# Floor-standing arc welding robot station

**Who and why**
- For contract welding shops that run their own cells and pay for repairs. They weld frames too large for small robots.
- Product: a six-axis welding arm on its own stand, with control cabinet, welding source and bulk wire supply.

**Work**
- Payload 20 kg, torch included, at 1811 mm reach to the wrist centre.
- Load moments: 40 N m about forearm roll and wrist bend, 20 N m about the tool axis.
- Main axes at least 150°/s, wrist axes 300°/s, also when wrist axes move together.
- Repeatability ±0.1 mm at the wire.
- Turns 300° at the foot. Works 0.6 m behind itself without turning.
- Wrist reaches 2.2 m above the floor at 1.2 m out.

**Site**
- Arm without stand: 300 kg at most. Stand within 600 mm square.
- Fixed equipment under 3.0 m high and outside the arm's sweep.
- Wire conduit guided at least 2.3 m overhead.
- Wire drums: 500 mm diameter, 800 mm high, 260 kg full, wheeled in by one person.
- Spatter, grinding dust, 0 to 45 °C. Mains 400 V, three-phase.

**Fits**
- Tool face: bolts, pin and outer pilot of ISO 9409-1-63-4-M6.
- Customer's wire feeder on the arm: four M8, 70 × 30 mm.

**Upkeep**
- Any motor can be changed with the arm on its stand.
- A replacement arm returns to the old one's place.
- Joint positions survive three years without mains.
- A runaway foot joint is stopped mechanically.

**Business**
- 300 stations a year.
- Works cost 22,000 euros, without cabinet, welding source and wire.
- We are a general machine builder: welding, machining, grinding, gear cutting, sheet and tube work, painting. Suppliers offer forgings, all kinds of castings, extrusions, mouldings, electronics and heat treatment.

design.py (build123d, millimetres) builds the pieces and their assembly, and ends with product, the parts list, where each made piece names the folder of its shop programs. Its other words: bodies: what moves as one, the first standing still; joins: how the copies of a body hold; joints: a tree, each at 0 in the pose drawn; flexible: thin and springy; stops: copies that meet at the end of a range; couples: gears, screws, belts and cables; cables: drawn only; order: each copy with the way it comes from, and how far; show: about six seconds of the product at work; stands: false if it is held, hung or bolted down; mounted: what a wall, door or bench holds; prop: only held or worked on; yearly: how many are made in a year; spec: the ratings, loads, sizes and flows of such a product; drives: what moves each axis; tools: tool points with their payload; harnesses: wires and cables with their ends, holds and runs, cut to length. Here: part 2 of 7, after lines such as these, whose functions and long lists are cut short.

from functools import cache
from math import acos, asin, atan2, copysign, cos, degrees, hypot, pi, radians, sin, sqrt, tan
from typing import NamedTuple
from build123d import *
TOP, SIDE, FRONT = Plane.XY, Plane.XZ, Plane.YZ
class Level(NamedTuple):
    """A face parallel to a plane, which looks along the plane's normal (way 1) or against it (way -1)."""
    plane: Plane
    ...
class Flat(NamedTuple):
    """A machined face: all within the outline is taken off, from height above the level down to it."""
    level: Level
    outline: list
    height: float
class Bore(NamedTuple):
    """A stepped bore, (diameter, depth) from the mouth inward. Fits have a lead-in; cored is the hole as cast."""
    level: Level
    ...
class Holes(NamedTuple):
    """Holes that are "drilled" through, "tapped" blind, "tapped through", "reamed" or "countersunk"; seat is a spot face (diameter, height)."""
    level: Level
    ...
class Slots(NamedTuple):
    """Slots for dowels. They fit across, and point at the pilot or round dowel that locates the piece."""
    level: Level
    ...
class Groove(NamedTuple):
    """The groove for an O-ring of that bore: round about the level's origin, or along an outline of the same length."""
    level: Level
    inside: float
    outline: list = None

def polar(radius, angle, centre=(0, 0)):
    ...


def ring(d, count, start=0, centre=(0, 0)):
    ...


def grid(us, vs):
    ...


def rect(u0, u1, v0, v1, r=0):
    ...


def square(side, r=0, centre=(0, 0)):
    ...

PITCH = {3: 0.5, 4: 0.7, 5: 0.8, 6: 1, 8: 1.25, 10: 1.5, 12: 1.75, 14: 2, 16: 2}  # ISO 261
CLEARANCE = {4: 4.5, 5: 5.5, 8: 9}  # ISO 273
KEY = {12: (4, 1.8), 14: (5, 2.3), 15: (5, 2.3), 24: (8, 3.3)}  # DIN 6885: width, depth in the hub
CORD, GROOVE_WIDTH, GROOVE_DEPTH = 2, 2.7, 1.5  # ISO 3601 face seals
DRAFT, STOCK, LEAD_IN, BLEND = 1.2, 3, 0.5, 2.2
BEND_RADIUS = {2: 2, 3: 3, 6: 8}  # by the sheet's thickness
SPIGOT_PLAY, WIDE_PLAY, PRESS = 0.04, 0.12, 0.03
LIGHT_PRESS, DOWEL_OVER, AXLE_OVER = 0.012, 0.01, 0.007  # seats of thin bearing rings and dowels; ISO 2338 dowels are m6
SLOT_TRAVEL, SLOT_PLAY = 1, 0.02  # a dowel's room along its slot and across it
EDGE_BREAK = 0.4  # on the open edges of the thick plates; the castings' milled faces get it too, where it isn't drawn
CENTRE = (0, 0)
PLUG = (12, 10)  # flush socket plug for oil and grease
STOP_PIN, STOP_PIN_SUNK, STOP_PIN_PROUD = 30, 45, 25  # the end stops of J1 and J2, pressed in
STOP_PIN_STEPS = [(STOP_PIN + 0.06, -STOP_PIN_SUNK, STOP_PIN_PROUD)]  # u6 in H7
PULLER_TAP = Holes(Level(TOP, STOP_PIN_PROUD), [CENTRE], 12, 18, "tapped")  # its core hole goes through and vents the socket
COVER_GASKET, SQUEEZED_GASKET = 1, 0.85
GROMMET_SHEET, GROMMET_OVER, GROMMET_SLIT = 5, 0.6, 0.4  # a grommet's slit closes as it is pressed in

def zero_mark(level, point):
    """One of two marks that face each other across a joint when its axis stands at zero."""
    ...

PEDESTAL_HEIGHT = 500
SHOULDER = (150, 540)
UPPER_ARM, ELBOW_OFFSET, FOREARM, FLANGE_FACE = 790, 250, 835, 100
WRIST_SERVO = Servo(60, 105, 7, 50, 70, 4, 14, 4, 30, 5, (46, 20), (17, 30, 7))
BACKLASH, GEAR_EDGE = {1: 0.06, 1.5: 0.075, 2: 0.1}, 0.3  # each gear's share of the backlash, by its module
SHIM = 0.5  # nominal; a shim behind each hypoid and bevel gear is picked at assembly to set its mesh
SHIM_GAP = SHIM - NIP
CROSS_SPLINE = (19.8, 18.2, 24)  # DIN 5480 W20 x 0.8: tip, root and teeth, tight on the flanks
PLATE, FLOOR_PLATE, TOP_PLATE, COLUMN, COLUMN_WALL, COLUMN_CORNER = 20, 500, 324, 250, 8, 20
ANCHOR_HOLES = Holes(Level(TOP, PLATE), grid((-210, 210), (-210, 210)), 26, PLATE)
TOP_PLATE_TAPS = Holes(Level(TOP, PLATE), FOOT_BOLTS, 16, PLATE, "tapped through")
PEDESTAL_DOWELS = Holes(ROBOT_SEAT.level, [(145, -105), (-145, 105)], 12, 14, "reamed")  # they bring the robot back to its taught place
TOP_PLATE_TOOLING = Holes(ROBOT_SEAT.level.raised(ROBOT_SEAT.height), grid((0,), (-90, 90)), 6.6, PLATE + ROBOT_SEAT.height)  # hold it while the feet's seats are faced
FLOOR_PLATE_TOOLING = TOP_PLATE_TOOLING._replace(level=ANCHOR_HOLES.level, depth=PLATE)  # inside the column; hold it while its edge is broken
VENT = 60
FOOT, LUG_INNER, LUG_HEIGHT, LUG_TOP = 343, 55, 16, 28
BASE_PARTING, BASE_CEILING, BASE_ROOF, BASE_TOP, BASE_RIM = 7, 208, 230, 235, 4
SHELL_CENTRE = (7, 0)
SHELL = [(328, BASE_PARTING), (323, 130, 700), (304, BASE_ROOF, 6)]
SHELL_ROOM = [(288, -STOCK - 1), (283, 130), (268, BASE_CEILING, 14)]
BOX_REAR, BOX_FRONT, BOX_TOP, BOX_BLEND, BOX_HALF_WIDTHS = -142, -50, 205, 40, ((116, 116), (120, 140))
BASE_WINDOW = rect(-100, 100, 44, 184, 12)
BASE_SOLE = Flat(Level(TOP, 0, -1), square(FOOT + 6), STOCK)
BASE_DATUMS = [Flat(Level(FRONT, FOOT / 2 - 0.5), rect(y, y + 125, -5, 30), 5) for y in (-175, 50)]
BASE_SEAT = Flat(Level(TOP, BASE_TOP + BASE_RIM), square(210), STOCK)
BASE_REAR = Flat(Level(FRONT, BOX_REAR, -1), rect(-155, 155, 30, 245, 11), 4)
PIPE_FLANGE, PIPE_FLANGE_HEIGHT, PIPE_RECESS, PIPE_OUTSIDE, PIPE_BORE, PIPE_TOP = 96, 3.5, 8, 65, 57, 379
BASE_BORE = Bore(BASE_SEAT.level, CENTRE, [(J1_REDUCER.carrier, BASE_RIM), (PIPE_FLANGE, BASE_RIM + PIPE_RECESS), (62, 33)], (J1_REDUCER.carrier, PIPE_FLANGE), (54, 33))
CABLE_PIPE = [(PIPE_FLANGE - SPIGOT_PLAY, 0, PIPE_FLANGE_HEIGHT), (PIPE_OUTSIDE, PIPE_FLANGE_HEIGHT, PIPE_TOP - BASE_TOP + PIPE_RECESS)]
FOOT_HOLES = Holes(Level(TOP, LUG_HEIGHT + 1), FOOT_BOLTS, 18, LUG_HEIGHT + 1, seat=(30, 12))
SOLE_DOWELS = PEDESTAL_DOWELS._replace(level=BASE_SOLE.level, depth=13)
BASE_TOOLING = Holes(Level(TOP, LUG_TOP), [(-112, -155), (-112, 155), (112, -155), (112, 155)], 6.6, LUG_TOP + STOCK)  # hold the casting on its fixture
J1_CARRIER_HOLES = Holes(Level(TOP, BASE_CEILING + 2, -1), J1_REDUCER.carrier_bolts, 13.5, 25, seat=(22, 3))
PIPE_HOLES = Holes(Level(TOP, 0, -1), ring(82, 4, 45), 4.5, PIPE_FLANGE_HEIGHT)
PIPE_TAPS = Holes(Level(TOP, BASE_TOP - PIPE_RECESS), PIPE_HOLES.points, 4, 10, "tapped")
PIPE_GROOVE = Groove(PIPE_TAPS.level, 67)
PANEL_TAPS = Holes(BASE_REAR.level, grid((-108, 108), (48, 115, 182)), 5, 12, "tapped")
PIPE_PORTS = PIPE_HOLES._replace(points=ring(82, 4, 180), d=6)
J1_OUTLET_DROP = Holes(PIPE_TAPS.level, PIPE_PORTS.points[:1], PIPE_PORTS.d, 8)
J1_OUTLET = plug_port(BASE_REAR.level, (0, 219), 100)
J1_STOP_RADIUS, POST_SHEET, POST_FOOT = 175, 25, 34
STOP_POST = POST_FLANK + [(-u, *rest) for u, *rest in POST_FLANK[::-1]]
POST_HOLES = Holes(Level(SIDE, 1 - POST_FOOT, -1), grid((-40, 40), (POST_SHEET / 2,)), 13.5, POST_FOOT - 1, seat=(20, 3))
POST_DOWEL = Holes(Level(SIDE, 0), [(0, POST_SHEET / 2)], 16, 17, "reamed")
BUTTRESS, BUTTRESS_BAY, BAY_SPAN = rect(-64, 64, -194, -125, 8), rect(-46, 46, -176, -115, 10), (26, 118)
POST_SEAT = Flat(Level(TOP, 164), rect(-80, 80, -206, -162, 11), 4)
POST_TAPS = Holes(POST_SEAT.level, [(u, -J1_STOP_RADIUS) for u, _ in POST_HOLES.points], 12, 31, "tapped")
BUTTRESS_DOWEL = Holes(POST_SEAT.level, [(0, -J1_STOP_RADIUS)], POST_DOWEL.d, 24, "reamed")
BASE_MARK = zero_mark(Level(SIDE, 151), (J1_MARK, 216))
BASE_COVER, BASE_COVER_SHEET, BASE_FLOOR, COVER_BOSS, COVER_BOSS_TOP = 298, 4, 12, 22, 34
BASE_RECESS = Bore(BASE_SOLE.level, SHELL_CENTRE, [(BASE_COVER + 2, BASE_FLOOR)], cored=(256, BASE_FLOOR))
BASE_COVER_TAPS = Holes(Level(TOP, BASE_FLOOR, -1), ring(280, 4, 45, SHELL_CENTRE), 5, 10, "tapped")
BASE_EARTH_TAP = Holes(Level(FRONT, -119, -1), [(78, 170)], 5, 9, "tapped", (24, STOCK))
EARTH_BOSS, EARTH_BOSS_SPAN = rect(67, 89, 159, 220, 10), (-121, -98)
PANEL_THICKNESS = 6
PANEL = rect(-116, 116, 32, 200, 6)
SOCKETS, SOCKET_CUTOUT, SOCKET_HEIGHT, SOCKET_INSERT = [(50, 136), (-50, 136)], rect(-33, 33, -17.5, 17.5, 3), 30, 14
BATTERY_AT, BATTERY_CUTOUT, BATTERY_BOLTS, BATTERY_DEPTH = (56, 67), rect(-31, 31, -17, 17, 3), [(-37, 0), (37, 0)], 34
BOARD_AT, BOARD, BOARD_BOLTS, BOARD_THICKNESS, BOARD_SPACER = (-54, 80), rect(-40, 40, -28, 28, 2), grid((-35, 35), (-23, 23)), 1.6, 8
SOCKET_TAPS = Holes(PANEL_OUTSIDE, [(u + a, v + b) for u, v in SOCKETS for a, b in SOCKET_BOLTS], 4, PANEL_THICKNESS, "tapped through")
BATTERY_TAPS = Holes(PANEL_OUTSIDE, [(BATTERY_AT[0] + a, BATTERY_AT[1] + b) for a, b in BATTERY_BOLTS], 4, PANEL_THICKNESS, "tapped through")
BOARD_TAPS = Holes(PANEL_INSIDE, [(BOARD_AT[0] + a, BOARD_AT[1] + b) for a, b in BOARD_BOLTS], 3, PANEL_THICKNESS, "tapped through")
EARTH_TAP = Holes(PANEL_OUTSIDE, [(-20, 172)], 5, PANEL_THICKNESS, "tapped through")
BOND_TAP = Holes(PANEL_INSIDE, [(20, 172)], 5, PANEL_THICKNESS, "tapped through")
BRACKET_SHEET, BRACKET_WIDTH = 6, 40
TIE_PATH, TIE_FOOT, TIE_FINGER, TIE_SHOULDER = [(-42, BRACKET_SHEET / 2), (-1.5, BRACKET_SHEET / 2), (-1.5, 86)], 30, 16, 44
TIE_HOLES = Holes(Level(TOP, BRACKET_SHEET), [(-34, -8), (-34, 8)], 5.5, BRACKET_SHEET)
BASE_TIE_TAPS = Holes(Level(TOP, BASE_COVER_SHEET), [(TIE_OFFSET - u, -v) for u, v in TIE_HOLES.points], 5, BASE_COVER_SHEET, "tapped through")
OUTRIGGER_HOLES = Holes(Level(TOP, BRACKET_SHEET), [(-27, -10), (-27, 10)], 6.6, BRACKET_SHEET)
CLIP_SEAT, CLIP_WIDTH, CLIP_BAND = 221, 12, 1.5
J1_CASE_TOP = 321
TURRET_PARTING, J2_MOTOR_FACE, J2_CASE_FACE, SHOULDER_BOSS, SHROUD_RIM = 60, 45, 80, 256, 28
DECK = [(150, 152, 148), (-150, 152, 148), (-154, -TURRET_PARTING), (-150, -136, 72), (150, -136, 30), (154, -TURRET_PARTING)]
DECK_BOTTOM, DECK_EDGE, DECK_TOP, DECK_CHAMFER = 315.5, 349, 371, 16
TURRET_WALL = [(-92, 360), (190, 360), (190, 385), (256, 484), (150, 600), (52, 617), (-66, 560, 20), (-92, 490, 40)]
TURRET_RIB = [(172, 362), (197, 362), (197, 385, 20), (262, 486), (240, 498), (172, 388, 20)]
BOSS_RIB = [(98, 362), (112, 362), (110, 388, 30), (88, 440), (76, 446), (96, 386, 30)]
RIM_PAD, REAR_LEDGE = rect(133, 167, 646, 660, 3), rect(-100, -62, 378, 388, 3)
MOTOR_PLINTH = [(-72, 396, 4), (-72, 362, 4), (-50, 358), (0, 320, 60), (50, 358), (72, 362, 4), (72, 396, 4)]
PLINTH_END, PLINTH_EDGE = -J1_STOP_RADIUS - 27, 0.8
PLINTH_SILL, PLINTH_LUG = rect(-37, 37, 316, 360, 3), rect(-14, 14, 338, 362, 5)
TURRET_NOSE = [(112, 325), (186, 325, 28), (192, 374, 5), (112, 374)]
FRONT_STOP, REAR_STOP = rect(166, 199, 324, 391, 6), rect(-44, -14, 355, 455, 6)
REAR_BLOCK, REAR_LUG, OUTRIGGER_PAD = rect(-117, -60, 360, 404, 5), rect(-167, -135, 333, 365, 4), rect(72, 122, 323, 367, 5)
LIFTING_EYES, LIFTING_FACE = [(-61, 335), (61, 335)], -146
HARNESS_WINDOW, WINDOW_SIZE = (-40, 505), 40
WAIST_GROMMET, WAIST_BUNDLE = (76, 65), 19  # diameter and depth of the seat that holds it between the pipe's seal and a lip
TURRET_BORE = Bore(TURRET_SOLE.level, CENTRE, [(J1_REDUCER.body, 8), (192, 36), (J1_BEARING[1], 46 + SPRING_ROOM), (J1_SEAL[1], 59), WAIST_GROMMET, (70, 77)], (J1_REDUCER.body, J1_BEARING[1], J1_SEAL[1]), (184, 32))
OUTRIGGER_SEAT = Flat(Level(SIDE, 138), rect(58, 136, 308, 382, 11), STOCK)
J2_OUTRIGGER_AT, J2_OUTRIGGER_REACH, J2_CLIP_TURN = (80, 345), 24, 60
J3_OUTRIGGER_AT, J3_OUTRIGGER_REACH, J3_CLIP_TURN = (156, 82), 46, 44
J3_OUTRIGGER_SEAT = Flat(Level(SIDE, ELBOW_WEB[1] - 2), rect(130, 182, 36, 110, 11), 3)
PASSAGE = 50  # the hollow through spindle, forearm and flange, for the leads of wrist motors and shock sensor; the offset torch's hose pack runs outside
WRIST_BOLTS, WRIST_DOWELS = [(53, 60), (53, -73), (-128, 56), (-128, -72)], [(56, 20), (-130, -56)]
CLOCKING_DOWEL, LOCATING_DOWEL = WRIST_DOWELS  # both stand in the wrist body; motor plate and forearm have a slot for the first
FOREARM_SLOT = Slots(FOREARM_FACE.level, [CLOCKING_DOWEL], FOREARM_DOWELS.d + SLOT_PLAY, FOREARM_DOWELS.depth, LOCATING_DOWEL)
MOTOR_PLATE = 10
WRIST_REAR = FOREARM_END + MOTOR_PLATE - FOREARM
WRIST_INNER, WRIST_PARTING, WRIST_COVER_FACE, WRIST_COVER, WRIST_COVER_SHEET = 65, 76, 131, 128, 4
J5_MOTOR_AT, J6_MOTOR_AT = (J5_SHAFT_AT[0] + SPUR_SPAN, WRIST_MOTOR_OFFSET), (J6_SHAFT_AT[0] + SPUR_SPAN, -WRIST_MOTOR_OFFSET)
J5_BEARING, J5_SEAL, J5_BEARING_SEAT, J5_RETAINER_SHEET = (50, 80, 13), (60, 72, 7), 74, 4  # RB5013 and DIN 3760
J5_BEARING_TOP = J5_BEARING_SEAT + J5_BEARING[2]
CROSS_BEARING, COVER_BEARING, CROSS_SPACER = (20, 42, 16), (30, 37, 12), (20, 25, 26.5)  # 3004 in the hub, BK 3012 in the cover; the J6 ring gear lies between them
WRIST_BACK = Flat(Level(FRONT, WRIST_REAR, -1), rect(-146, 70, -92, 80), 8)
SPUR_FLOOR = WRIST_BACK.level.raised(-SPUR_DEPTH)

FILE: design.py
SHAFT_RETAINER_SHEET, RETAINER_LOBE, RETAINER_EAR = 8, 40, 14  # takes the pinions' thrust; each bearing has screws on both sides
SHAFT_RETAINER_TAPS = Holes(SPUR_FLOOR, [(-119, 0), (-100, 0), (-107, 44), (-109, -44)], 5, 10.5, "tapped")
SHAFT_RETAINER_HOLES = Holes(Level(TOP, 5, -1), SHAFT_RETAINER_TAPS.points, 5.5, SHAFT_RETAINER_SHEET - 5, seat=(9.5, 5))
WRIST_PASSAGE = Bore(WRIST_BACK.level, CENTRE, [(PASSAGE, 16)])
WRIST_GROMMET_AT = WRIST_REAR + 8  # shuts the motors' room off from the torch
WRIST_TAPS = Holes(WRIST_BACK.level, WRIST_BOLTS, 8, 18, "tapped")
BODY_DOWELS = Holes(WRIST_BACK.level, WRIST_DOWELS, 6, 7, "reamed")
PLATE_TAPS = Holes(WRIST_BACK.level, [(-30, 48), (-30, -52), (-75, -71)], 5, 14, "tapped")
WRIST_GROOVE = Groove(WRIST_BACK.level, 114, [(-136, -61, 36), (-48, -61, 20), (-48, 56, 20), (-136, 56, 32)])
WRIST_COVER_SEAT = Flat(Level(SIDE, WRIST_COVER_FACE), rect(-68, 84, -102, 84, 11), STOCK)
WRIST_BORE = Bore(WRIST_COVER_SEAT.level, CENTRE, [(106, WRIST_COVER_FACE - J5_BEARING_TOP), (J5_BEARING[1], WRIST_COVER_FACE - J5_BEARING_SEAT + SHIM_GAP), (J5_SEAL[1], 64.5), (64, 67)],
                  (106, J5_BEARING[1], J5_SEAL[1]), (86, 41))
J5_BEARING_TAPS = Holes(Level(SIDE, J5_BEARING_TOP), ring(91, 12, 15), 4, 9.5, "tapped")
J5_RETAINER_HOLES = Holes(Level(TOP, J5_RETAINER_SHEET), J5_BEARING_TAPS.points, 4.5, J5_RETAINER_SHEET, "countersunk")
WRIST_COVER_TAPS = Holes(WRIST_COVER_SEAT.level, ring(117, 8), 4, 9, "tapped")
WRIST_GAUGE_TAP = Holes(Level(SIDE, 136), [(-125, 0)], 12, 15, "tapped", (22, 4))
WRIST_GAUGE_WAY = Holes(WRIST_GAUGE_TAP.level, WRIST_GAUGE_TAP.points, 8, 50)
WRIST_FILLER = Holes(Level(TOP, 65.5), [(0, -106)], PLUG[0], 14, "tapped through")  # opens over the ring gears; J4 turns it up to fill and down to drain
WRIST_MARK = zero_mark(Level(TOP, 66), (0, -80))
GASKET = 0.5
COVER_STEPS = [(WRIST_BORE.steps[0][0] - WIDE_PLAY, -2.5, 0), (WRIST_COVER, 0, WRIST_COVER_SHEET), (54, WRIST_COVER_SHEET, 11.5)]
COVER_LEDGE = COVER_STEPS[0][1] + COVER_BEARING[2]
COVER_INSIDE = [(COVER_BEARING[1] - PRESS, COVER_STEPS[0][1], COVER_LEDGE), (COVER_BEARING[0], COVER_LEDGE, COVER_STEPS[-1][2])]
J5_HUB = [(116 - WIDE_PLAY, 55, 63), (J5_SEAL[0], 63, J5_BEARING_SEAT), (J5_BEARING[0], J5_BEARING_SEAT, 89)]
CROSS_SEAT = J5_HUB[0][1] + CROSS_BEARING[2]
J5_HUB_INSIDE = [(CROSS_BEARING[1], J5_HUB[0][1], CROSS_SEAT + SHIM_GAP), (35, CROSS_SEAT + SHIM_GAP, 73), (27, 73, J5_HUB[-1][2])]
CROSS_RETAINER_TAPS = Holes(Level(TOP, J5_HUB[0][1], -1), ring(51, 6), 4, 8.5, "tapped")


def gear_fixing(level, circle, screw, thread, pin, depth):
    """Eight screws and two dowels on one circle."""
    places = ring(circle, 10)
    return Holes(level, places[1:5] + places[6:], screw, thread, "tapped"), Holes(level, places[::5], pin, depth, "reamed")


def gear_slots(dowels):
    """A gear is centred by its pilot, so its back takes the dowels in radial slots, which only drive."""
    level = dowels.level.raised(SHIM)
    return Slots(level._replace(way=-level.way), dowels.points, dowels.d + DOWEL_OVER + SPIGOT_PLAY, 6)


J5_RING_TAPS, J5_RING_DOWELS = gear_fixing(Level(TOP, J5_HUB[-1][2]), 39, 5, 9.5, 6, 8)
PLATE_TOP = Level(TOP, MOTOR_PLATE)
PLATE_PILOTS = [Bore(Level(TOP, 0, -1), at, [(WRIST_SERVO.pilot, 4), (40, MOTOR_PLATE + 1)], (WRIST_SERVO.pilot,)) for at in (J5_MOTOR_AT, J6_MOTOR_AT)]
PLATE_PASSAGE = Bore(Level(TOP, 0, -1), CENTRE, [(PASSAGE, MOTOR_PLATE + 1)])
PLATE_HOLES = [Holes(Level(TOP, 0, -1), points, d, MOTOR_PLATE, kind) for points, d, kind in (
    (WRIST_BOLTS, 9, "drilled"), (PLATE_TAPS.points, 5.5, "drilled"), ([LOCATING_DOWEL], 6, "reamed"))]
PLATE_SLOT = FOREARM_SLOT._replace(level=Level(TOP, 0, -1), depth=MOTOR_PLATE + 1)
WRIST_MOTOR_TAPS = Holes(Level(TOP, 0, -1), ring(WRIST_SERVO.circle, 4, 45, J5_MOTOR_AT) + ring(WRIST_SERVO.circle, 4, 45, J6_MOTOR_AT), 4, 6.2, "tapped")

# ---- Wrist head: x runs along J6
HEAD_PARTING, HEAD_FRONT, HEAD_RING, HEAD_INNER, HEAD_OUTER = 19, 69, 129, 30, 64
HEAD_DRUM = [(-66, -65, 63), (HEAD_PARTING, -67), (68, -44, 30), (68, 44, 30), (HEAD_PARTING, 67), (-66, 65, 63)]
HEAD_RIBS, HEAD_RIB = (-36, 36), 10
HEAD_BOLTS = [(-30, -36), (-30, 36), (8, -51), (8, 51)]
J6_BEARING, J6_REAR_SEAL, J6_FRONT_SEAL = (70, 100, 13), (55, 65, 5), (80, 92, 7)  # RB7013 and two shaft seals
HEAD_FACE = Flat(Level(FRONT, HEAD_FRONT), square(136), STOCK)
CAP_O_RING, CAP_GLAND = (101, 1.5), (104, 1.15)
HEAD_BORE = Bore(HEAD_FACE.level, CENTRE, [CAP_GLAND, (J6_BEARING[1], J6_BEARING[2] + SHIM_GAP), (94, 42), (J6_REAR_SEAL[1], 47), (57, 52)], (J6_BEARING[1], J6_REAR_SEAL[1]), (84, 38))
HEAD_SIDE = Flat(Level(SIDE, J5_HUB[0][2]), square(146), STOCK)
HEAD_SOCKET = Bore(HEAD_SIDE.level, CENTRE, [(116, 8), (78, 27.5)], (116,))
HEAD_HOLES = Holes(Level(SIDE, 33, -1), HEAD_BOLTS, 6.6, 22, seat=(12, 8))
HUB_TAPS = Holes(Level(TOP, J5_HUB[0][1], -1), HEAD_BOLTS, 6, 8, "tapped through")
HUB_GROOVE = Groove(HUB_TAPS.level, 80)
CAP_HOLES = Holes(Level(TOP, 77), ring(110, 8, 22.5), 4.5, 8)
CAP_TAPS = Holes(HEAD_FACE.level, CAP_HOLES.points, 4, 9.5, "tapped")
BEARING_CAP, BEARING_CAP_INSIDE = [(117, HEAD_FRONT, 77), (99, 77, 84)], [(88, HEAD_FRONT, 77), (J6_FRONT_SEAL[1], 77, 84)]
TOOL_FLANGE = [(J6_REAR_SEAL[0], 20, 56), (J6_BEARING[0], 56, HEAD_FRONT + SHIM_GAP), (J6_FRONT_SEAL[0], HEAD_FRONT + SHIM_GAP, 85), (92, 85, 95), (80, 95, FLANGE_FACE)]
BEVEL_TAPS, BEVEL_DOWELS = gear_fixing(Level(TOP, 56, -1), 63, 4, 9, 4, 6)
# Bolts, pin and outer pilot of ISO 9409-1-63-4-M6; the hollow wrist's bore is the inner pilot
TOOL_CIRCLE = 63
TOOL_TAPS = Holes(Level(TOP, FLANGE_FACE), ring(TOOL_CIRCLE, 4, 45), 6, 11, "tapped")
TOOL_DOWEL = Holes(TOOL_TAPS.level, [(0, TOOL_CIRCLE / 2)], 6, 6, "reamed")
HEAD_FILLER = Holes(Level(TOP, -HEAD_RING / 2, -1), [(41, 0)], PLUG[0], 19, "tapped through")  # opens under the bevel pair
# A capsule slip ring takes the shock sensor's circuit across J6. Its plate closes the flange's bore, and a rubber disc drives its rotor
SLIP_PLATE, SLIP_PLATE_SHEET = [(-28, -30, 20), (25, -30, 20), (59, -20, 5), (59, 20, 5), (25, 30, 20), (-28, 30, 20)], 3
SLIP_PLATE_TAPS = Holes(Level(FRONT, HEAD_PARTING, -1), grid((53,), (-13, 13)), 4, 8.5, "tapped")
SLIP_RING, SLIP_ROTOR, WRIST_LEAD = [(44, -2.4, 0), (22, 0, 20)], (8, 4, 29), 2.3
SLIP_RING_TAPS = Holes(Level(TOP, 0, -1), ring(35, 3), 4, SLIP_PLATE_SHEET, "tapped through")
HEAD_MARK, CAP_MARK, FLANGE_MARK = zero_mark(Level(TOP, 67), (0, -42)), zero_mark(CAP_HOLES.level, (0, 54)), zero_mark(Level(SIDE, -46, -1), (0, 90))

# ---- Torch: u runs along J6 from the wrist centre, v across it
INSULATOR_BORE, INSULATOR_SHEET, TOOL_SPIGOT, SENSOR_FACE = 36, 4, 3, 160
INSULATOR = [(PASSAGE - SPIGOT_PLAY, -TOOL_SPIGOT, 0), (TOOL_FLANGE[-1][0], 0, INSULATOR_SHEET), (PASSAGE - SPIGOT_PLAY, INSULATOR_SHEET, INSULATOR_SHEET + TOOL_SPIGOT)]
INSULATOR_HOLES = Holes(Level(TOP, INSULATOR_SHEET), TOOL_TAPS.points, 6.6, INSULATOR_SHEET)
INSULATOR_PIN_HOLE = INSULATOR_HOLES._replace(points=TOOL_DOWEL.points, d=6.1)
TORCH_OFFSET, TORCH_GRIP, TORCH_WIDTH, CLAMP_REAR, CLAMP_FRONT, CLAMP_END, CLAMP_SLIT = 110, 30, 44, 256, 281, 143, 2
TORCH_BRACKET = [(SENSOR_FACE, -40, 2), (181, -40, 2), (181, 30, 6), (193, 33, 4), (211, 57, 8), (CLAMP_FRONT, 57, 14), (CLAMP_FRONT, CLAMP_END, 4),
                 (CLAMP_REAR, CLAMP_END, 4), (CLAMP_REAR, 79, 6), (SENSOR_FACE, 81, 3)]
TORCH_BORE = Bore(Level(FRONT, CLAMP_FRONT), (0, TORCH_OFFSET), [(TORCH_GRIP, 26)], (TORCH_GRIP,))
BRACKET_HOLES = Holes(Level(FRONT, 174), ring(30, 4, 45), 5.5, 14, seat=(10, 7))
BRACKET_PILOT = Bore(Level(FRONT, SENSOR_FACE, -1), CENTRE, [(18, TOOL_SPIGOT + 1)], (18,))
BRACKET_DOWEL = Holes(BRACKET_PILOT.level, [(0, -16)], 5, 6, "reamed")
TORCH_DOWEL = Holes(TORCH_BORE.level, [(0, TORCH_OFFSET - 19)], 4, 7, "reamed")  # clocks the torch by the notch in its collar
GUSSET_HOLES = Holes(Level(SIDE, -TORCH_WIDTH / 2, -1), [(193, 53), (170, 62)], 6, TORCH_WIDTH)
CLAMP_HOLE = Holes(Level(SIDE, -15, -1), [(268.5, 134)], 6.6, 14, seat=(11, 7))
CLAMP_TAP = Holes(Level(SIDE, TORCH_WIDTH / 2), CLAMP_HOLE.points, 6, 23, "tapped through")
NECK, NECK_WALL, NECK_START, NECK_LEAD, NECK_RADIUS, NECK_ANGLE, NECK_TAIL = 20, 4, 312, 40, 85, 22, 85
NECK_END = Pos(0, -NECK_RADIUS, NECK_START + NECK_LEAD) * Rot(NECK_ANGLE, 0, 0) * Pos(0, NECK_RADIUS, NECK_TAIL)
BRAZE_GAP, GLUE_GAP = 0.1, 0.15
TORCH_BODY = [(24, 256, 331)]
TORCH_BODY_INSIDE = [(10.2, TORCH_BODY[0][1], NECK_START), (NECK + BRAZE_GAP, NECK_START, TORCH_BODY[0][2])]
# Jacket, sleeve and nozzle seat cover all metal that carries the welding current
TORCH_JACKET = [(TORCH_GRIP - SPIGOT_PLAY, 253, CLAMP_FRONT), (42, CLAMP_FRONT, 292), (35, 292, 303), (30, 303, 334)]
JACKET_INSIDE = [(20, 253, TORCH_BODY[0][1]), (TORCH_BODY[0][0] + GLUE_GAP, TORCH_BODY[0][1], 334)]
JACKET_NOTCH = Flat(Level(SIDE, 16.8), rect(-(TORCH_DOWEL.d + SPIGOT_PLAY) / 2, (TORCH_DOWEL.d + SPIGOT_PLAY) / 2, CLAMP_FRONT - 4, CLAMP_FRONT + 8, 1.6), 4.2)
NECK_SLEEVE, NECK_THREAD = 1, 18
LINER, LINER_BORE, LINER_START, LINER_NIPPLE = 4.5, 2, 273, (12, 7, 12)  # the nipple screws into the body, and the gas passes its two flats
HOSE_TAP = Holes(Level(TOP, TORCH_BODY[0][1], -1), [CENTRE], 12, 30, "tapped through")  # takes the liner and the hose pack's power pin
FINE_PITCH = 1.5
DIFFUSER = [(14, -14, 0), (16, 0, 22), (12, 22, 54)]  # M14 into the neck, M16 x 1.5 for the nozzle seat
DIFFUSER_BORE, DIFFUSER_FLATS, SEAT_FLATS = 5, 10, 27  # spanner flats
GAS_WAY = Holes(Level(TOP, DIFFUSER[0][1], -1), [CENTRE], 7, 55)  # round the liner
TIP_TAP = Holes(Level(TOP, DIFFUSER[-1][2]), [CENTRE], 6, 13, "tapped through")
GAS_PORTS = [Holes(Level(plane, 6), [(0, z)], 2.5, 12) for plane, z in ((SIDE, 36), (FRONT, 39))]
NOZZLE_THREAD = (22, 23, 34)  # M22 x 1.5
NOZZLE_SEAT = [(31, 0, 9), (28, 9, 20), (NOZZLE_THREAD[0], 20, NOZZLE_THREAD[2])]
NOZZLE, NOZZLE_INSIDE = [(27, 20), (27, 56), (26, 57), (23, 85)], [(23, 20), (22.2, 21), (22.2, 23), (20.5, 23), (20.5, 50), (18, 60), (18, 85)]
NOZZLE_TAP = 18
CONTACT_TIP, TIP_BORE, WIRE = [(6, 46, 52), (4.6, 52, 54), (8, 54, 82)], 1.4, 1.2  # M6 tip for 1.2 mm wire

# ---- Mast and jib
# Mast, drum and cabinets stand outside the 2370 mm that the wire tip sweeps about J1
MAST_AT = (-321, -2480)
MAST_FOOT, MAST_FOOT_SHEET, MAST_ANCHORS = 140, 12, grid((-50, 50), (-50, 50))
MAST_GUSSET, GUSSET_SHEET = [(0, 0), (38, 0), (38, 5), (8, 80), (0, 80)], 5
LOWER_MAST, LOWER_MAST_WALL, LOWER_MAST_TOP = 60, 5, 1512
UPPER_MAST, UPPER_MAST_WALL, UPPER_MAST_SPAN = 48.3, 4, (1050, 2725)
MAST_SCREW_ROWS, MAST_SCREW = (1121, 1291, 1461), 10
MAST_TAPS = [Holes(Level(plane, way * LOWER_MAST / 2, way), [(0, z) for z in MAST_SCREW_ROWS], 6, LOWER_MAST_WALL + 1, "tapped through") for plane in (SIDE, FRONT) for way in (1, -1)]
SLEEVE, SLEEVE_BORE, SLEEVE_SPAN, COLLAR_HEIGHT, THRUST_WASHER = 64, 48.8, (2626, 2698), 14, 4
COLLAR, COLLAR_BORE = 62, 48.5
COLLAR_TAPS = [Holes(Level(FRONT, way * COLLAR / 2, way), [(0, COLLAR_HEIGHT / 2)], 6, 9, "tapped through") for way in (1, -1)]
JIB, JIB_WALL, JIB_CORNER, JIB_SPAN, JIB_LEVEL, JIB_SLOT = 40, 4, 6, (24, 1025), 2665, 7
JIB_TRACK = Flat(Level(TOP, JIB_WALL + 1 - JIB / 2, -1), rect(60, JIB_SPAN[1] + 10, -JIB_SLOT / 2, JIB_SLOT / 2, 3.4), JIB_WALL + 1)
HANGER_AT, HANGER_SHEET, HANGER_AXLES, HANGER_WHEEL = 916, 6, [(-20, -6.5), (20, -6.5)], (6, 19, 6)
HANGER = [(-34, 15.3, 3), (-34, -24, 3), (-13, -65, 8), (13, -65, 8), (34, -24, 3), (34, 15.3, 3)]
HANGER_EYE = (0, -53)
AXLE_HOLES = Holes(Level(TOP, HANGER_SHEET), HANGER_AXLES, HANGER_WHEEL[0] - LIGHT_PRESS, HANGER_SHEET, "reamed")
JIB_STOPS, STOP_LENGTH, STOP_WIDTH, STOP_SHEET = (82, 983), 44, 26, 8
STOP_BLOCK_TAPS = Holes(Level(TOP, STOP_SHEET), [(-11, 0), (11, 0)], 6, STOP_SHEET, "tapped through")
STOP_CLAMP_HOLES = Holes(Level(TOP, 0, -1), STOP_BLOCK_TAPS.points, 6.6, STOP_SHEET)
HANGER_TRAVEL = [stop - HANGER_AT + side * (STOP_LENGTH / 2 + HANGER[-1][0]) for stop, side in zip(JIB_STOPS, (1, -1))]
GUARD_SHEET = 3
GUARD_PATH, GUARD_SPAN = [(-48, -100), (-48, -(SLEEVE + GUARD_SHEET) / 2), (60, -(SLEEVE + GUARD_SHEET) / 2), (60, -100)], (2561, 2665)
GUARD_HOLES = [Holes(Level(FRONT, x + GUARD_SHEET / 2), [(-72, 2612)], 30, GUARD_SHEET) for x, _ in (GUARD_PATH[0], GUARD_PATH[-1])]  # for the wire conduit

# ---- Trolley and wire drum
DRUM_AT = (-638, -2620)
DRUM, DRUM_HEIGHT, HOOD_HEIGHT, HOOD_TOP = 500, 800, 303, 100
CASTOR_HEIGHT, CASTOR_WHEEL, CASTORS, CASTOR_BOLTS = 98, 76, grid((-146, 146), (-160, 160)), grid((-35, 35), (-24, 24))
TROLLEY_SHEET = 12
TROLLEY_TOP = CASTOR_HEIGHT + TROLLEY_SHEET
TROLLEY_DECK = [(283, -283, 282), (283, 283, 282), (-100, 283, 200), (-178, 225, 30), (-315, 225, 20), (-315, -225, 20), (-178, -225, 30), (-100, -283, 200)]
CASTOR_TAPS = Holes(Level(TOP, 0, -1), [(u + a, v + b) for u, v in CASTORS for a, b in CASTOR_BOLTS], 6, TROLLEY_SHEET, "tapped through")
DRUM_RING, DRUM_RING_HEIGHT, DRUM_RING_SHEET = 525, 18, 4
DRUM_RING_EDGE = 0.5  # the flat bar's round edges
HANDLE, HANDLE_WALL, HANDLE_X, HANDLE_HALF, HANDLE_RISE, HANDLE_LEAN, HANDLE_SLOPE, HANDLE_RADIUS = 26.9, 2.6, -289, 195, 598, 30, 158, 60
HANDLE_GUSSET = [(0, 0), (55, 0), (55, 3), (4, 48), (0, 48)]
# An angle on the floor meets the wheels before the deck gets into the arm's sweep
TROLLEY_STOP, TROLLEY_STOP_HALF, TROLLEY_STOP_AT = [(56, BRACKET_SHEET / 2), (BRACKET_SHEET / 2, BRACKET_SHEET / 2), (BRACKET_SHEET / 2, 50)], 190, 205
TROLLEY_STOP_ANCHORS = grid((-150, 0, 150), (34,))

# ---- Cabinets
CABINET_AT, CABINET_GAP = (-1326, -3250), 120
CABINET, CABINET_WIDTH = [(-554, 0), (0, 0), (0, 835), (-97, 1100), (-554, 1100)], 600
CONSOLE = Plane((0, 0, CABINET[2][1]), (0, 1, 0), (CABINET[3][1] - CABINET[2][1], 0, -CABINET[3][0]))
PENDANT, DOOR_LOCK, WELDER_AT = (270, 30, 66), (230, 747), -629
TRANSFORMER, WELDER = (370, 400, 822), (590, 300, 475)


# ---- Features. Each works on the part that is being built.
def corners(outline):
    """Each corner of an outline as (start, middle, end) of its arc; a sharp corner has no middle."""
    result = []
    for before, here, after in zip(outline[-1:] + outline[:-1], outline, outline[1:] + outline[:1]):
        point, radius = Vector(*here[:2]), here[2] if len(here) > 2 else 0
        back, on = (Vector(*before[:2]) - point).normalized(), (Vector(*after[:2]) - point).normalized()
        if radius:
            half = acos(back.dot(on)) / 2
            result.append((point + back * (radius / tan(half)), point + (back + on).normalized() * (radius / sin(half) - radius), point + on * (radius / tan(half))))
        else:
            result.append((point, None, point))
    return result


def sketch(plane, outline, level=0):
    """The face within an outline."""
    edges, arcs = [], corners(outline)
    for (start, middle, end), following in zip(arcs, arcs[1:] + arcs[:1]):
        if middle is not None:
            edges.append(Edge.make_three_point_arc(start, middle, end))
        edges.append(Edge.make_line(end, following[0]))
    return plane.offset(level) * Face(Wire(edges))


def inset(outline, distance):
    """The outline with every side moved inward."""
    turn = 1 if sum(a[0] * b[1] - b[0] * a[1] for a, b in zip(outline, outline[1:] + outline[:1])) > 0 else -1
    result = []
    for before, here, after in zip(outline[-1:] + outline[:-1], outline, outline[1:] + outline[:1]):
        point, radius = Vector(*here[:2]), here[2] if len(here) > 2 else 0
        a, b = (point - Vector(*before[:2])).normalized(), (Vector(*after[:2]) - point).normalized()
        point += Vector(-a.Y - b.Y, a.X + b.X) * (turn * distance / (1 + a.dot(b)))
        convex = 1 if a.cross(b).Z * turn > 0 else -1
        result.append((point.X, point.Y, max(radius - convex * distance, 1) if radius else 0))
    return result


def pad(plane, outline, start, end, mode=Mode.ADD):
    extrude(sketch(plane, outline, start), end - start, dir=plane.z_dir, mode=mode)


def disc(d, start, end, plane=TOP, centre=CENTRE, mode=Mode.ADD):
    add(Solid.make_cylinder(d / 2, end - start, Level(plane, start).frame(*centre)), mode=mode)


def hexagon(across, start, end, mode=Mode.ADD):
    pad(TOP, ring(across / cos(pi / 6), 6), start, end, mode)


def lofted(plane, sections):
    """The solid through (level, outline) sections."""
    return Solid.make_loft([sketch(plane, outline, level).outer_wire() for level, outline in sections], ruled=True)


def drafted(plane, outline, start, end, parting, edges=(0, 0)):
    """A cast block that has this outline at the parting and tapers away from it; edges are the radii round its two ends."""
    widest = min(max(parting, start), end)
    block = lofted(plane, [(z, inset(outline, abs(z - widest) * tan(radians(DRAFT)))) for z in sorted({start, widest, end})])
    for level, radius in zip((start, end), edges):
        if radius:
            block = block.fillet(radius, [e for e in block.edges() if all(abs(plane.to_local_coords(e @ t).Z - level) < 1e-4 for t in (0, 0.5, 1))])
    return block


def revolved(profile, plane=TOP, centre=CENTRE):
    """The solid of a turned profile about the plane's normal."""
    section = sketch(Plane.XZ, [(d / 2, *rest) for d, *rest in profile])
    return Solid.revolve(section, 360, Axis.Z).transform_shape(Level(plane, 0).frame(*centre).reverse_transform)


def crown(ridge, outward, pull):
    """Gives a face along the pull its draft: it falls away to both sides of a ridge on the parting."""
    for side in (1, -1):
        split(bisect_by=Plane(ridge, z_dir=Vector(outward) + Vector(pull) * (side * tan(radians(DRAFT)))), keep=Keep.BOTTOM)


def blend(builder, radius=BLEND):
    """Rounds the inside corners that a casting has so far."""
    body, normals = builder.part.solid(), {}
    for face in body.faces():
        for edge in face.edges():
            normals.setdefault(edge, []).append(face.normal_at(edge @ 0.5))
    turns = {edge: pair[0] - pair[-1] for edge, pair in normals.items()}
    fillet([edge for edge, turn in turns.items() if turn.length > 0.5 and body.is_inside(edge @ 0.5 + turn.normalized() * 0.2)], radius)


def stepped(steps, inside=False, lead_in=LEAD_IN):
    """The profile of (diameter, from, to) steps, with a lead-in on every edge that stands out."""
    way, profile = -1 if inside else 1, []
    for k, (d, start, end) in enumerate(steps):
        free_start = k == 0 or way * (d - steps[k - 1][0]) > 2 * lead_in
        free_end = k == len(steps) - 1 or way * (d - steps[k + 1][0]) > 2 * lead_in
        profile += [(d - 2 * way * lead_in, start), (d, start + lead_in)] if free_start and lead_in else [(d, start)]
        profile += [(d, end - lead_in), (d - 2 * way * lead_in, end)] if free_end and lead_in else [(d, end)]
    return profile


def turn(outside, inside=0, lead_in=LEAD_IN, mode=Mode.ADD):
    """A turned body from its outside steps and its bore: one diameter, or steps."""
    start, end = outside[0][1], outside[-1][2]
    if inside:
        hollow = stepped(inside if isinstance(inside, list) else [(inside, start, end)], True, lead_in)
    else:
        hollow = [(0, start), (0, end)]
    add(revolved(stepped(outside, False, lead_in) + hollow[::-1]), mode=mode)


def face_off(*flats):
    for level, outline, height in flats:
        pad(level.plane, outline, *sorted((level.z, level.raised(height + 1).z)), Mode.SUBTRACT)


def bore(*bores):
    for item in bores:
        profile, top = [(0, item.height)], item.height
        for d, depth in item.steps:
            profile += [(d + 2 * LEAD_IN, top), (d, top - LEAD_IN)] if d in item.fits else [(d, top)]
            profile.append((d, -depth))
            top = -depth
        add(revolved(profile + [(0, top)], item.level.frame(*item.centre)), mode=Mode.SUBTRACT)


def pilot(holes):
    """Diameter and full depth of the drill that goes before a tap or reamer."""
    if holes.kind == "reamed":
        return round(holes.d - (0.2 if holes.d < 13 else 0.5), 1), holes.depth + 1
    return round(holes.d - PITCH[holes.d] + 0.01, 1), holes.depth + 2.5 * PITCH[holes.d]


def drill(*patterns):
    for holes in patterns:
        profile = [(0, holes.seat[1]), holes.seat, (holes.seat[0], 0)] if holes.seat else [(0, 0)]
        profile += [(2 * holes.d, 0), (holes.d, -holes.d / 2)] if holes.kind == "countersunk" else [(holes.d, 0)]
        profile.append((holes.d, -holes.depth))
        if holes.kind in ("tapped", "reamed"):
            d, depth = pilot(holes)
            profile += [(d, -holes.depth), (d, -depth), (0, -depth - 0.3 * d)]
        else:
            profile.append((0, -holes.depth - 0.3 * holes.d))
        add([revolved(profile, holes.level.frame(*point)) for point in holes.points], mode=Mode.SUBTRACT)


def cut_slots(slots):
    plane, z, _ = slots.level
    with BuildSketch(plane.offset(z)) as mouths:
        for point in slots.points:
            with Locations(point):
                SlotCenterToCenter(SLOT_TRAVEL, slots.width, rotation=bearing_of(point, slots.toward))
    extrude(mouths.sketch, slots.depth, dir=-slots.level.frame().z_dir, mode=Mode.SUBTRACT)


def break_edges(builder, *levels):
    """Breaks a plate's outline on the faces at these heights."""
    faces = [face for face in builder.faces().filter_by(TOP) if round(face.center().Z, 3) in levels]
    chamfer([edge for face in faces for edge in face.outer_wire().edges()], EDGE_BREAK)


def pierce(points, d, start, end):
    add([Solid.make_cylinder(d / 2, end - start, Plane((u, v, start))) for u, v in points], mode=Mode.SUBTRACT)


def fold(plane, path, start, end, sheet=BRACKET_SHEET):
    """A bent strip from its middle line."""
    points, sides, radius = [Vector(*p) for p in path], {1: [], -1: []}, BEND_RADIUS[sheet]
    ways = [(b - a).normalized() for a, b in zip(points, points[1:])]
    for point, a, b in zip(points, ways[:1] + ways, ways + ways[-1:]):
        for side, line in sides.items():
            corner = point + Vector(-a.Y - b.Y, a.X + b.X) * (side * sheet / 2 / (1 + a.dot(b)))
            bend = a.cross(b).Z * side
            line.append((corner.X, corner.Y, 0 if abs(bend) < 1e-6 else radius if bend > 0 else radius + sheet))
    pad(plane, sides[1] + sides[-1][::-1], start, end)


def shifted(outline, centre):
    return [(u + centre[0], v + centre[1], *rest) for u, v, *rest in outline]


def tip_diameter(gear):
    return gear.module * (gear.teeth + 2)


def cut_teeth(gear, start, end):
    """Involute teeth of 20 degrees, one of them on +x."""
    pitch, pressure = gear.module * gear.teeth / 2, radians(20)
    base, root, top = pitch * cos(pressure), pitch - 1.25 * gear.module, pitch + 1.05 * gear.module

    def half_gap(radius):
        angle = acos(min(base / radius, 1))
        return degrees(pi / 2 / gear.teeth + BACKLASH[gear.module] / 2 / pitch + tan(angle) - angle - tan(pressure) + pressure)

    foot = max(base, root)
    left, right = ([Vector(*polar(r, side * half_gap(r)), start) for r in (root, foot, (foot + top) / 2, top)] for side in (1, -1))
    edges = [Edge.make_three_point_arc(*left[1:]), Edge.make_line(left[3], left[3] + Vector(1, 0)), Edge.make_line(left[3] + Vector(1, 0), right[3] + Vector(1, 0)),
             Edge.make_line(right[3] + Vector(1, 0), right[3]), Edge.make_three_point_arc(*right[1:]), Edge.make_line(right[0], left[0])]
    if foot > root:
        edges += [Edge.make_line(*left[:2]), Edge.make_line(*right[:2])]
    gap = Solid.extrude(Face(Wire(edges)), (0, 0, end - start))
    add([gap.rotate(Axis.Z, 360 * (k + 0.5) / gear.teeth) for k in range(gear.teeth)], mode=Mode.SUBTRACT)


def keyway(shaft, start, end, side=1):
    width, depth = KEY[shaft]
    pad(TOP, rect(0, side * (shaft / 2 + depth), -width / 2, width / 2), start, end, Mode.SUBTRACT)


def shaft_key(shaft, start, end):
    width, depth = KEY[shaft]
    pad(TOP, rect(shaft / 2 - 2, shaft / 2 + depth - 0.3, -width / 2, width / 2), start, end)


def spline(start, end, mode=Mode.ADD):
    """The cross shaft's teeth, with straight flanks."""
    tip, root, teeth = CROSS_SPLINE
    pad(TOP, [polar(d / 2, 360 * (k + share) / teeth) for k in range(teeth) for d, share in ((root, 0), (tip, 0.2), (tip, 0.5), (root, 0.7))], start, end, mode)


def spanner_flats(across, start, end):
    for side in (1, -1):
        pad(TOP, rect(side * across / 2, side * across, -across, across), start, end, Mode.SUBTRACT)


def groove_line(groove, outward=0):
    """The groove's middle line, or a line beside it."""
    plane, z, _ = groove.level
    if groove.outline:
        return sketch(plane, inset(groove.outline, -outward), z).outer_wire()
    return Wire.make_circle((groove.inside + CORD) / 2 + outward, plane.offset(z))


def seal_groove(groove):
    mouth = Face(groove_line(groove, GROOVE_WIDTH / 2), [groove_line(groove, -GROOVE_WIDTH / 2)])
    extrude(mouth, GROOVE_DEPTH, dir=-groove.level.frame().z_dir, mode=Mode.SUBTRACT)


# ---- Pedestal
def make_floor_plate():
    with BuildPart() as plate:
        pad(TOP, square(FLOOR_PLATE, 25), 0, PLATE)
        break_edges(plate, PLATE)
        drill(ANCHOR_HOLES, FLOOR_PLATE_TOOLING)
    return plate.part


def make_column():
    with BuildPart() as column:
        pad(TOP, square(COLUMN, COLUMN_CORNER), PLATE, PEDESTAL_HEIGHT - PLATE)
        pad(TOP, inset(square(COLUMN, COLUMN_CORNER), COLUMN_WALL), PLATE, PEDESTAL_HEIGHT - PLATE, Mode.SUBTRACT)
    return column.part


def make_top_plate():
    with BuildPart() as plate:
        pad(TOP, square(TOP_PLATE, 14), 0, PLATE)
        break_edges(plate, 0, PLATE)
        disc(VENT, 0, PLATE, mode=Mode.SUBTRACT)
        drill(TOP_PLATE_TAPS, PEDESTAL_DOWELS, TOP_PLATE_TOOLING)
    return plate.part

# ---- Base
@cache
def base_form():
    rear = BOX_REAR - BASE_REAR.height
    with BuildPart() as form:
        add(revolved([(0, BASE_PARTING), *SHELL, (0, BASE_ROOF)], centre=SHELL_CENTRE))
        split(bisect_by=FRONT.offset(rear))
        # Buttress under the stop post
        add(drafted(TOP, BUTTRESS, BASE_PARTING, POST_SEAT.level.z + STOCK, BASE_PARTING))
        # The reducer's seat
        add(revolved([(0, BASE_ROOF), (204, BASE_ROOF), (200, BASE_SEAT.level.z + STOCK), (0, BASE_SEAT.level.z + STOCK)]))
        blend(form)
        # Connector box, with a wide blend along each side
        add(lofted(TOP, [(z, [(rear, -back, 5), (BOX_FRONT, -front), (BOX_FRONT, front), (rear, back, 5)]) for z, (back, front) in zip((BASE_PARTING, BOX_TOP), BOX_HALF_WIDTHS)]))
        fillet([e for e in form.edges(Select.NEW) if e.bounding_box().size.Z > 20 and e.center().X > BOX_REAR + 12], BOX_BLEND)
        # Side ribs and four feet; the front ones have stock for the locating faces
        add(lofted(TOP, [(z, shifted(rect(-half, half, -d / 2 - 3, d / 2 + 3, 2), SHELL_CENTRE)) for (d, z, *_), half in zip(SHELL, (9, 6.8, 5))]))
        lug = rect(LUG_INNER, FOOT / 2, LUG_INNER, FOOT / 2, 14)
        foot = lofted(TOP, [(-STOCK, inset(lug, 0.3)), (BASE_PARTING, lug), (LUG_HEIGHT, inset(lug, 0.3)), (LUG_TOP, inset(lug, 9))])
        add([foot.rotate(Axis.Z, angle).translate((stock, 0, 0)) for angle, stock in ((0, 2), (90, 0), (180, 0), (270, 2))])
    return form.part


@cache
def base_room():
    with BuildPart() as room:
        add(revolved([(0, SHELL_ROOM[0][1]), *SHELL_ROOM, (0, BASE_CEILING)], centre=SHELL_CENTRE))
        split(bisect_by=FRONT.offset(BOX_REAR + 16))
        pad(FRONT, BASE_WINDOW, BOX_REAR - 10, BOX_FRONT)
        disc(BASE_BORE.cored[0], BASE_CEILING, BASE_SEAT.level.z + STOCK)
        add(drafted(TOP, BUTTRESS_BAY, *BAY_SPAN, BAY_SPAN[0], (5, 5)))
        pad(FRONT, EARTH_BOSS, *EARTH_BOSS_SPAN, Mode.SUBTRACT)
        pierce(BASE_COVER_TAPS.points, COVER_BOSS, BASE_PARTING, COVER_BOSS_TOP)
    return room.part


def make_base():
    with BuildPart() as base:
        add(base_form())
        add(base_room(), mode=Mode.SUBTRACT)
        face_off(BASE_SOLE, BASE_SEAT, BASE_REAR, POST_SEAT, *BASE_DATUMS)
        bore(BASE_BORE, BASE_RECESS)
        drill(FOOT_HOLES, BASE_TOOLING, J1_CARRIER_HOLES, PIPE_TAPS, PANEL_TAPS, POST_TAPS, *J1_OUTLET, J1_OUTLET_DROP, BASE_MARK)
        drill(SOLE_DOWELS, BUTTRESS_DOWEL, BASE_COVER_TAPS, BASE_EARTH_TAP)
        seal_groove(PIPE_GROOVE)
    return base.part


def make_cable_pipe():
    with BuildPart() as pipe:
        turn(CABLE_PIPE, PIPE_BORE)
        drill(PIPE_HOLES, PIPE_PORTS)
    return pipe.part


def make_stop_post():
    with BuildPart() as post:
        pad(TOP, STOP_POST, 0, POST_SHEET)
        drill(POST_HOLES, POST_DOWEL)
    return post.part


@cache
def make_stop_pin():
    with BuildPart() as pin:
        turn(STOP_PIN_STEPS)
        pierce([CENTRE], pilot(PULLER_TAP)[0], -STOP_PIN_SUNK, STOP_PIN_PROUD)
        drill(PULLER_TAP)
    return pin.part


def make_base_cover():
    with BuildPart() as cover:
        disc(BASE_COVER, 0, BASE_COVER_SHEET, centre=SHELL_CENTRE)
        pierce(BASE_COVER_TAPS.points, CLEARANCE[BASE_COVER_TAPS.d], 0, BASE_COVER_SHEET)
        drill(BASE_TIE_TAPS)
    return cover.part


def cover_gasket(outline, opening, taps):
    with BuildPart() as gasket:
        pad(TOP, outline, 0, COVER_GASKET)
        pad(TOP, opening, 0, COVER_GASKET, Mode.SUBTRACT)
        pierce(taps.points, CLEARANCE[taps.d], 0, COVER_GASKET)
    return gasket.part


def make_panel_gasket():
    return cover_gasket(PANEL, BASE_WINDOW, PANEL_TAPS)


def round_grommet(seat, hole):
    """Slit, so that it goes over a harness that has its plugs on."""
    with BuildPart() as grommet:
        turn([(seat + GROMMET_OVER, 0, GROMMET_SHEET)], hole, 0)
        pad(TOP, rect(0, seat, -GROMMET_SLIT / 2, GROMMET_SLIT / 2), 0, GROMMET_SHEET, Mode.SUBTRACT)
    return grommet.part


def make_waist_grommet():
    return round_grommet(WAIST_GROMMET[0], WAIST_BUNDLE)


def make_connector_plate():
    with BuildPart() as plate:
        pad(TOP, PANEL, 0, PANEL_THICKNESS)
        for centre in SOCKETS:
            pad(TOP, shifted(SOCKET_CUTOUT, centre), 0, PANEL_THICKNESS, Mode.SUBTRACT)
        pad(TOP, shifted(BATTERY_CUTOUT, BATTERY_AT), 0, PANEL_THICKNESS, Mode.SUBTRACT)
        pierce(PANEL_TAPS.points, 5.5, 0, PANEL_THICKNESS)
        drill(SOCKET_TAPS, BATTERY_TAPS, BOARD_TAPS, EARTH_TAP, BOND_TAP)
    return plate.part


def make_encoder_board():
    with BuildPart() as board:
        pad(TOP, BOARD, 0, BOARD_THICKNESS)
        pierce(BOARD_BOLTS, 3.2, 0, BOARD_THICKNESS)
    return board.part


@cache
def make_tie_bracket():
    with BuildPart() as bracket:
        fold(SIDE, TIE_PATH, -TIE_FOOT / 2, TIE_FOOT / 2)
        for side in (1, -1):
            pad(FRONT, rect(side * TIE_FINGER / 2, side * TIE_FOOT, TIE_SHOULDER, TIE_PATH[-1][1]), -BRACKET_SHEET, BRACKET_SHEET, Mode.SUBTRACT)
        drill(TIE_HOLES)
    return bracket.part


def outrigger_path(seat, reach):
    top = CLIP_SEAT - seat.level.z - BRACKET_SHEET / 2
    return [(-38, BRACKET_SHEET / 2), (0, BRACKET_SHEET / 2), (0, top), (reach + 22, top)]


def outrigger_tap(seat, reach):
    return Holes(Level(TOP, CLIP_SEAT - seat.level.z), [(reach, 0)], 5, BRACKET_SHEET, "tapped through")


def outrigger(seat, reach):
    """Carries a harness clip out to the plane of the upper arm's loops."""
    with BuildPart() as bracket:
        fold(SIDE, outrigger_path(seat, reach), -BRACKET_WIDTH / 2, BRACKET_WIDTH / 2)
        drill(OUTRIGGER_HOLES, outrigger_tap(seat, reach))
    return bracket.part


def make_shoulder_outrigger():
    return outrigger(OUTRIGGER_SEAT, J2_OUTRIGGER_REACH)


def make_elbow_outrigger():
    return outrigger(J3_OUTRIGGER_SEAT, J3_OUTRIGGER_REACH)


# ---- Turret
@cache
def turret_form():
    parting, floor = TURRET_PARTING, J2_MOTOR_FACE - STOCK
    with BuildPart() as form:
        add(lofted(TOP, [(DECK_BOTTOM - 1, DECK), (DECK_EDGE, DECK), (DECK_TOP + 1, inset(DECK, DECK_CHAMFER))]))
        crown((0, -parting, DECK_TOP), (0, 0, 1), (0, 1, 0))
        crown((0, -parting, DECK_BOTTOM), (0, 0, -1), (0, 1, 0))
        # Upright wall with the shoulder boss
        add(drafted(SIDE, TURRET_WALL, parting - 9, parting + 9, parting, (3, 3)))
        add(revolved([(0, SHROUD_RIM), (SHOULDER_BOSS - 3, SHROUD_RIM, 6), (SHOULDER_BOSS, parting), (SHOULDER_BOSS - 1, J2_CASE_FACE + STOCK), (0, J2_CASE_FACE + STOCK)], SIDE, SHOULDER))
        add(revolved([(0, SHROUD_RIM), (224, SHROUD_RIM), (184, floor, 5), (102, floor), (100, parting), (102, J2_CASE_FACE + STOCK), (0, J2_CASE_FACE + STOCK)], SIDE, SHOULDER), mode=Mode.SUBTRACT)
        add(revolved([(0, parting - 10), (WINDOW_SIZE + 8, parting - 10), (WINDOW_SIZE, parting), (WINDOW_SIZE + 8, parting + 10), (0, parting + 10)], SIDE, HARNESS_WINDOW), mode=Mode.SUBTRACT)
        # Ribs, waist motor's plinth with the sill for the stop pin, nose, shoulder stops and pads
        add(drafted(SIDE, TURRET_RIB, SHROUD_RIM + 6, J2_CASE_FACE - 3, parting, (5, 3)))
        add(drafted(SIDE, BOSS_RIB, SHROUD_RIM + 10, parting, parting, (3, 0)))
        add(drafted(SIDE, MOTOR_PLINTH, PLINTH_END, parting, parting, (PLINTH_EDGE, 0)))
        add(drafted(SIDE, PLINTH_SILL, PLINTH_END + 2, -95, parting, (PLINTH_EDGE, 0)))
        add(drafted(SIDE, PLINTH_LUG, PLINTH_END - 4, PLINTH_END + 3, parting, (2, 0)))
        add(drafted(SIDE, TURRET_NOSE, -50, 100, parting, (3, 3)))
        add(drafted(SIDE, FRONT_STOP, 40, 134, parting, (3, 3)))
        add(drafted(SIDE, REAR_STOP, parting, 134, parting, (0, 3)))
        add(drafted(SIDE, REAR_BLOCK, 20, 74, parting, (3, 3)))
        add(drafted(SIDE, REAR_LEDGE, 15, 22, parting, (2, 0)))
        add(drafted(SIDE, RIM_PAD, SHROUD_RIM - 3, floor, parting, (1.5, 0)))
        add(drafted(SIDE, REAR_LUG, 30, 76, parting, (2, 2)))
        add(drafted(SIDE, OUTRIGGER_PAD, 90, OUTRIGGER_SEAT.level.z + STOCK, parting))
        for x, z in LIFTING_EYES:
            add(drafted(SIDE, rect(x - 18, x + 18, z - 13, z + 15, 3), LIFTING_FACE, -100, parting, (PLINTH_EDGE, 0)))
    return form.part


def turret_room():
    d, depth = TURRET_BORE.cored
    return revolved([(0, DECK_BOTTOM - 5), (d, DECK_BOTTOM - 5), (d, J1_CASE_TOP + depth, 3), (0, J1_CASE_TOP + depth)])
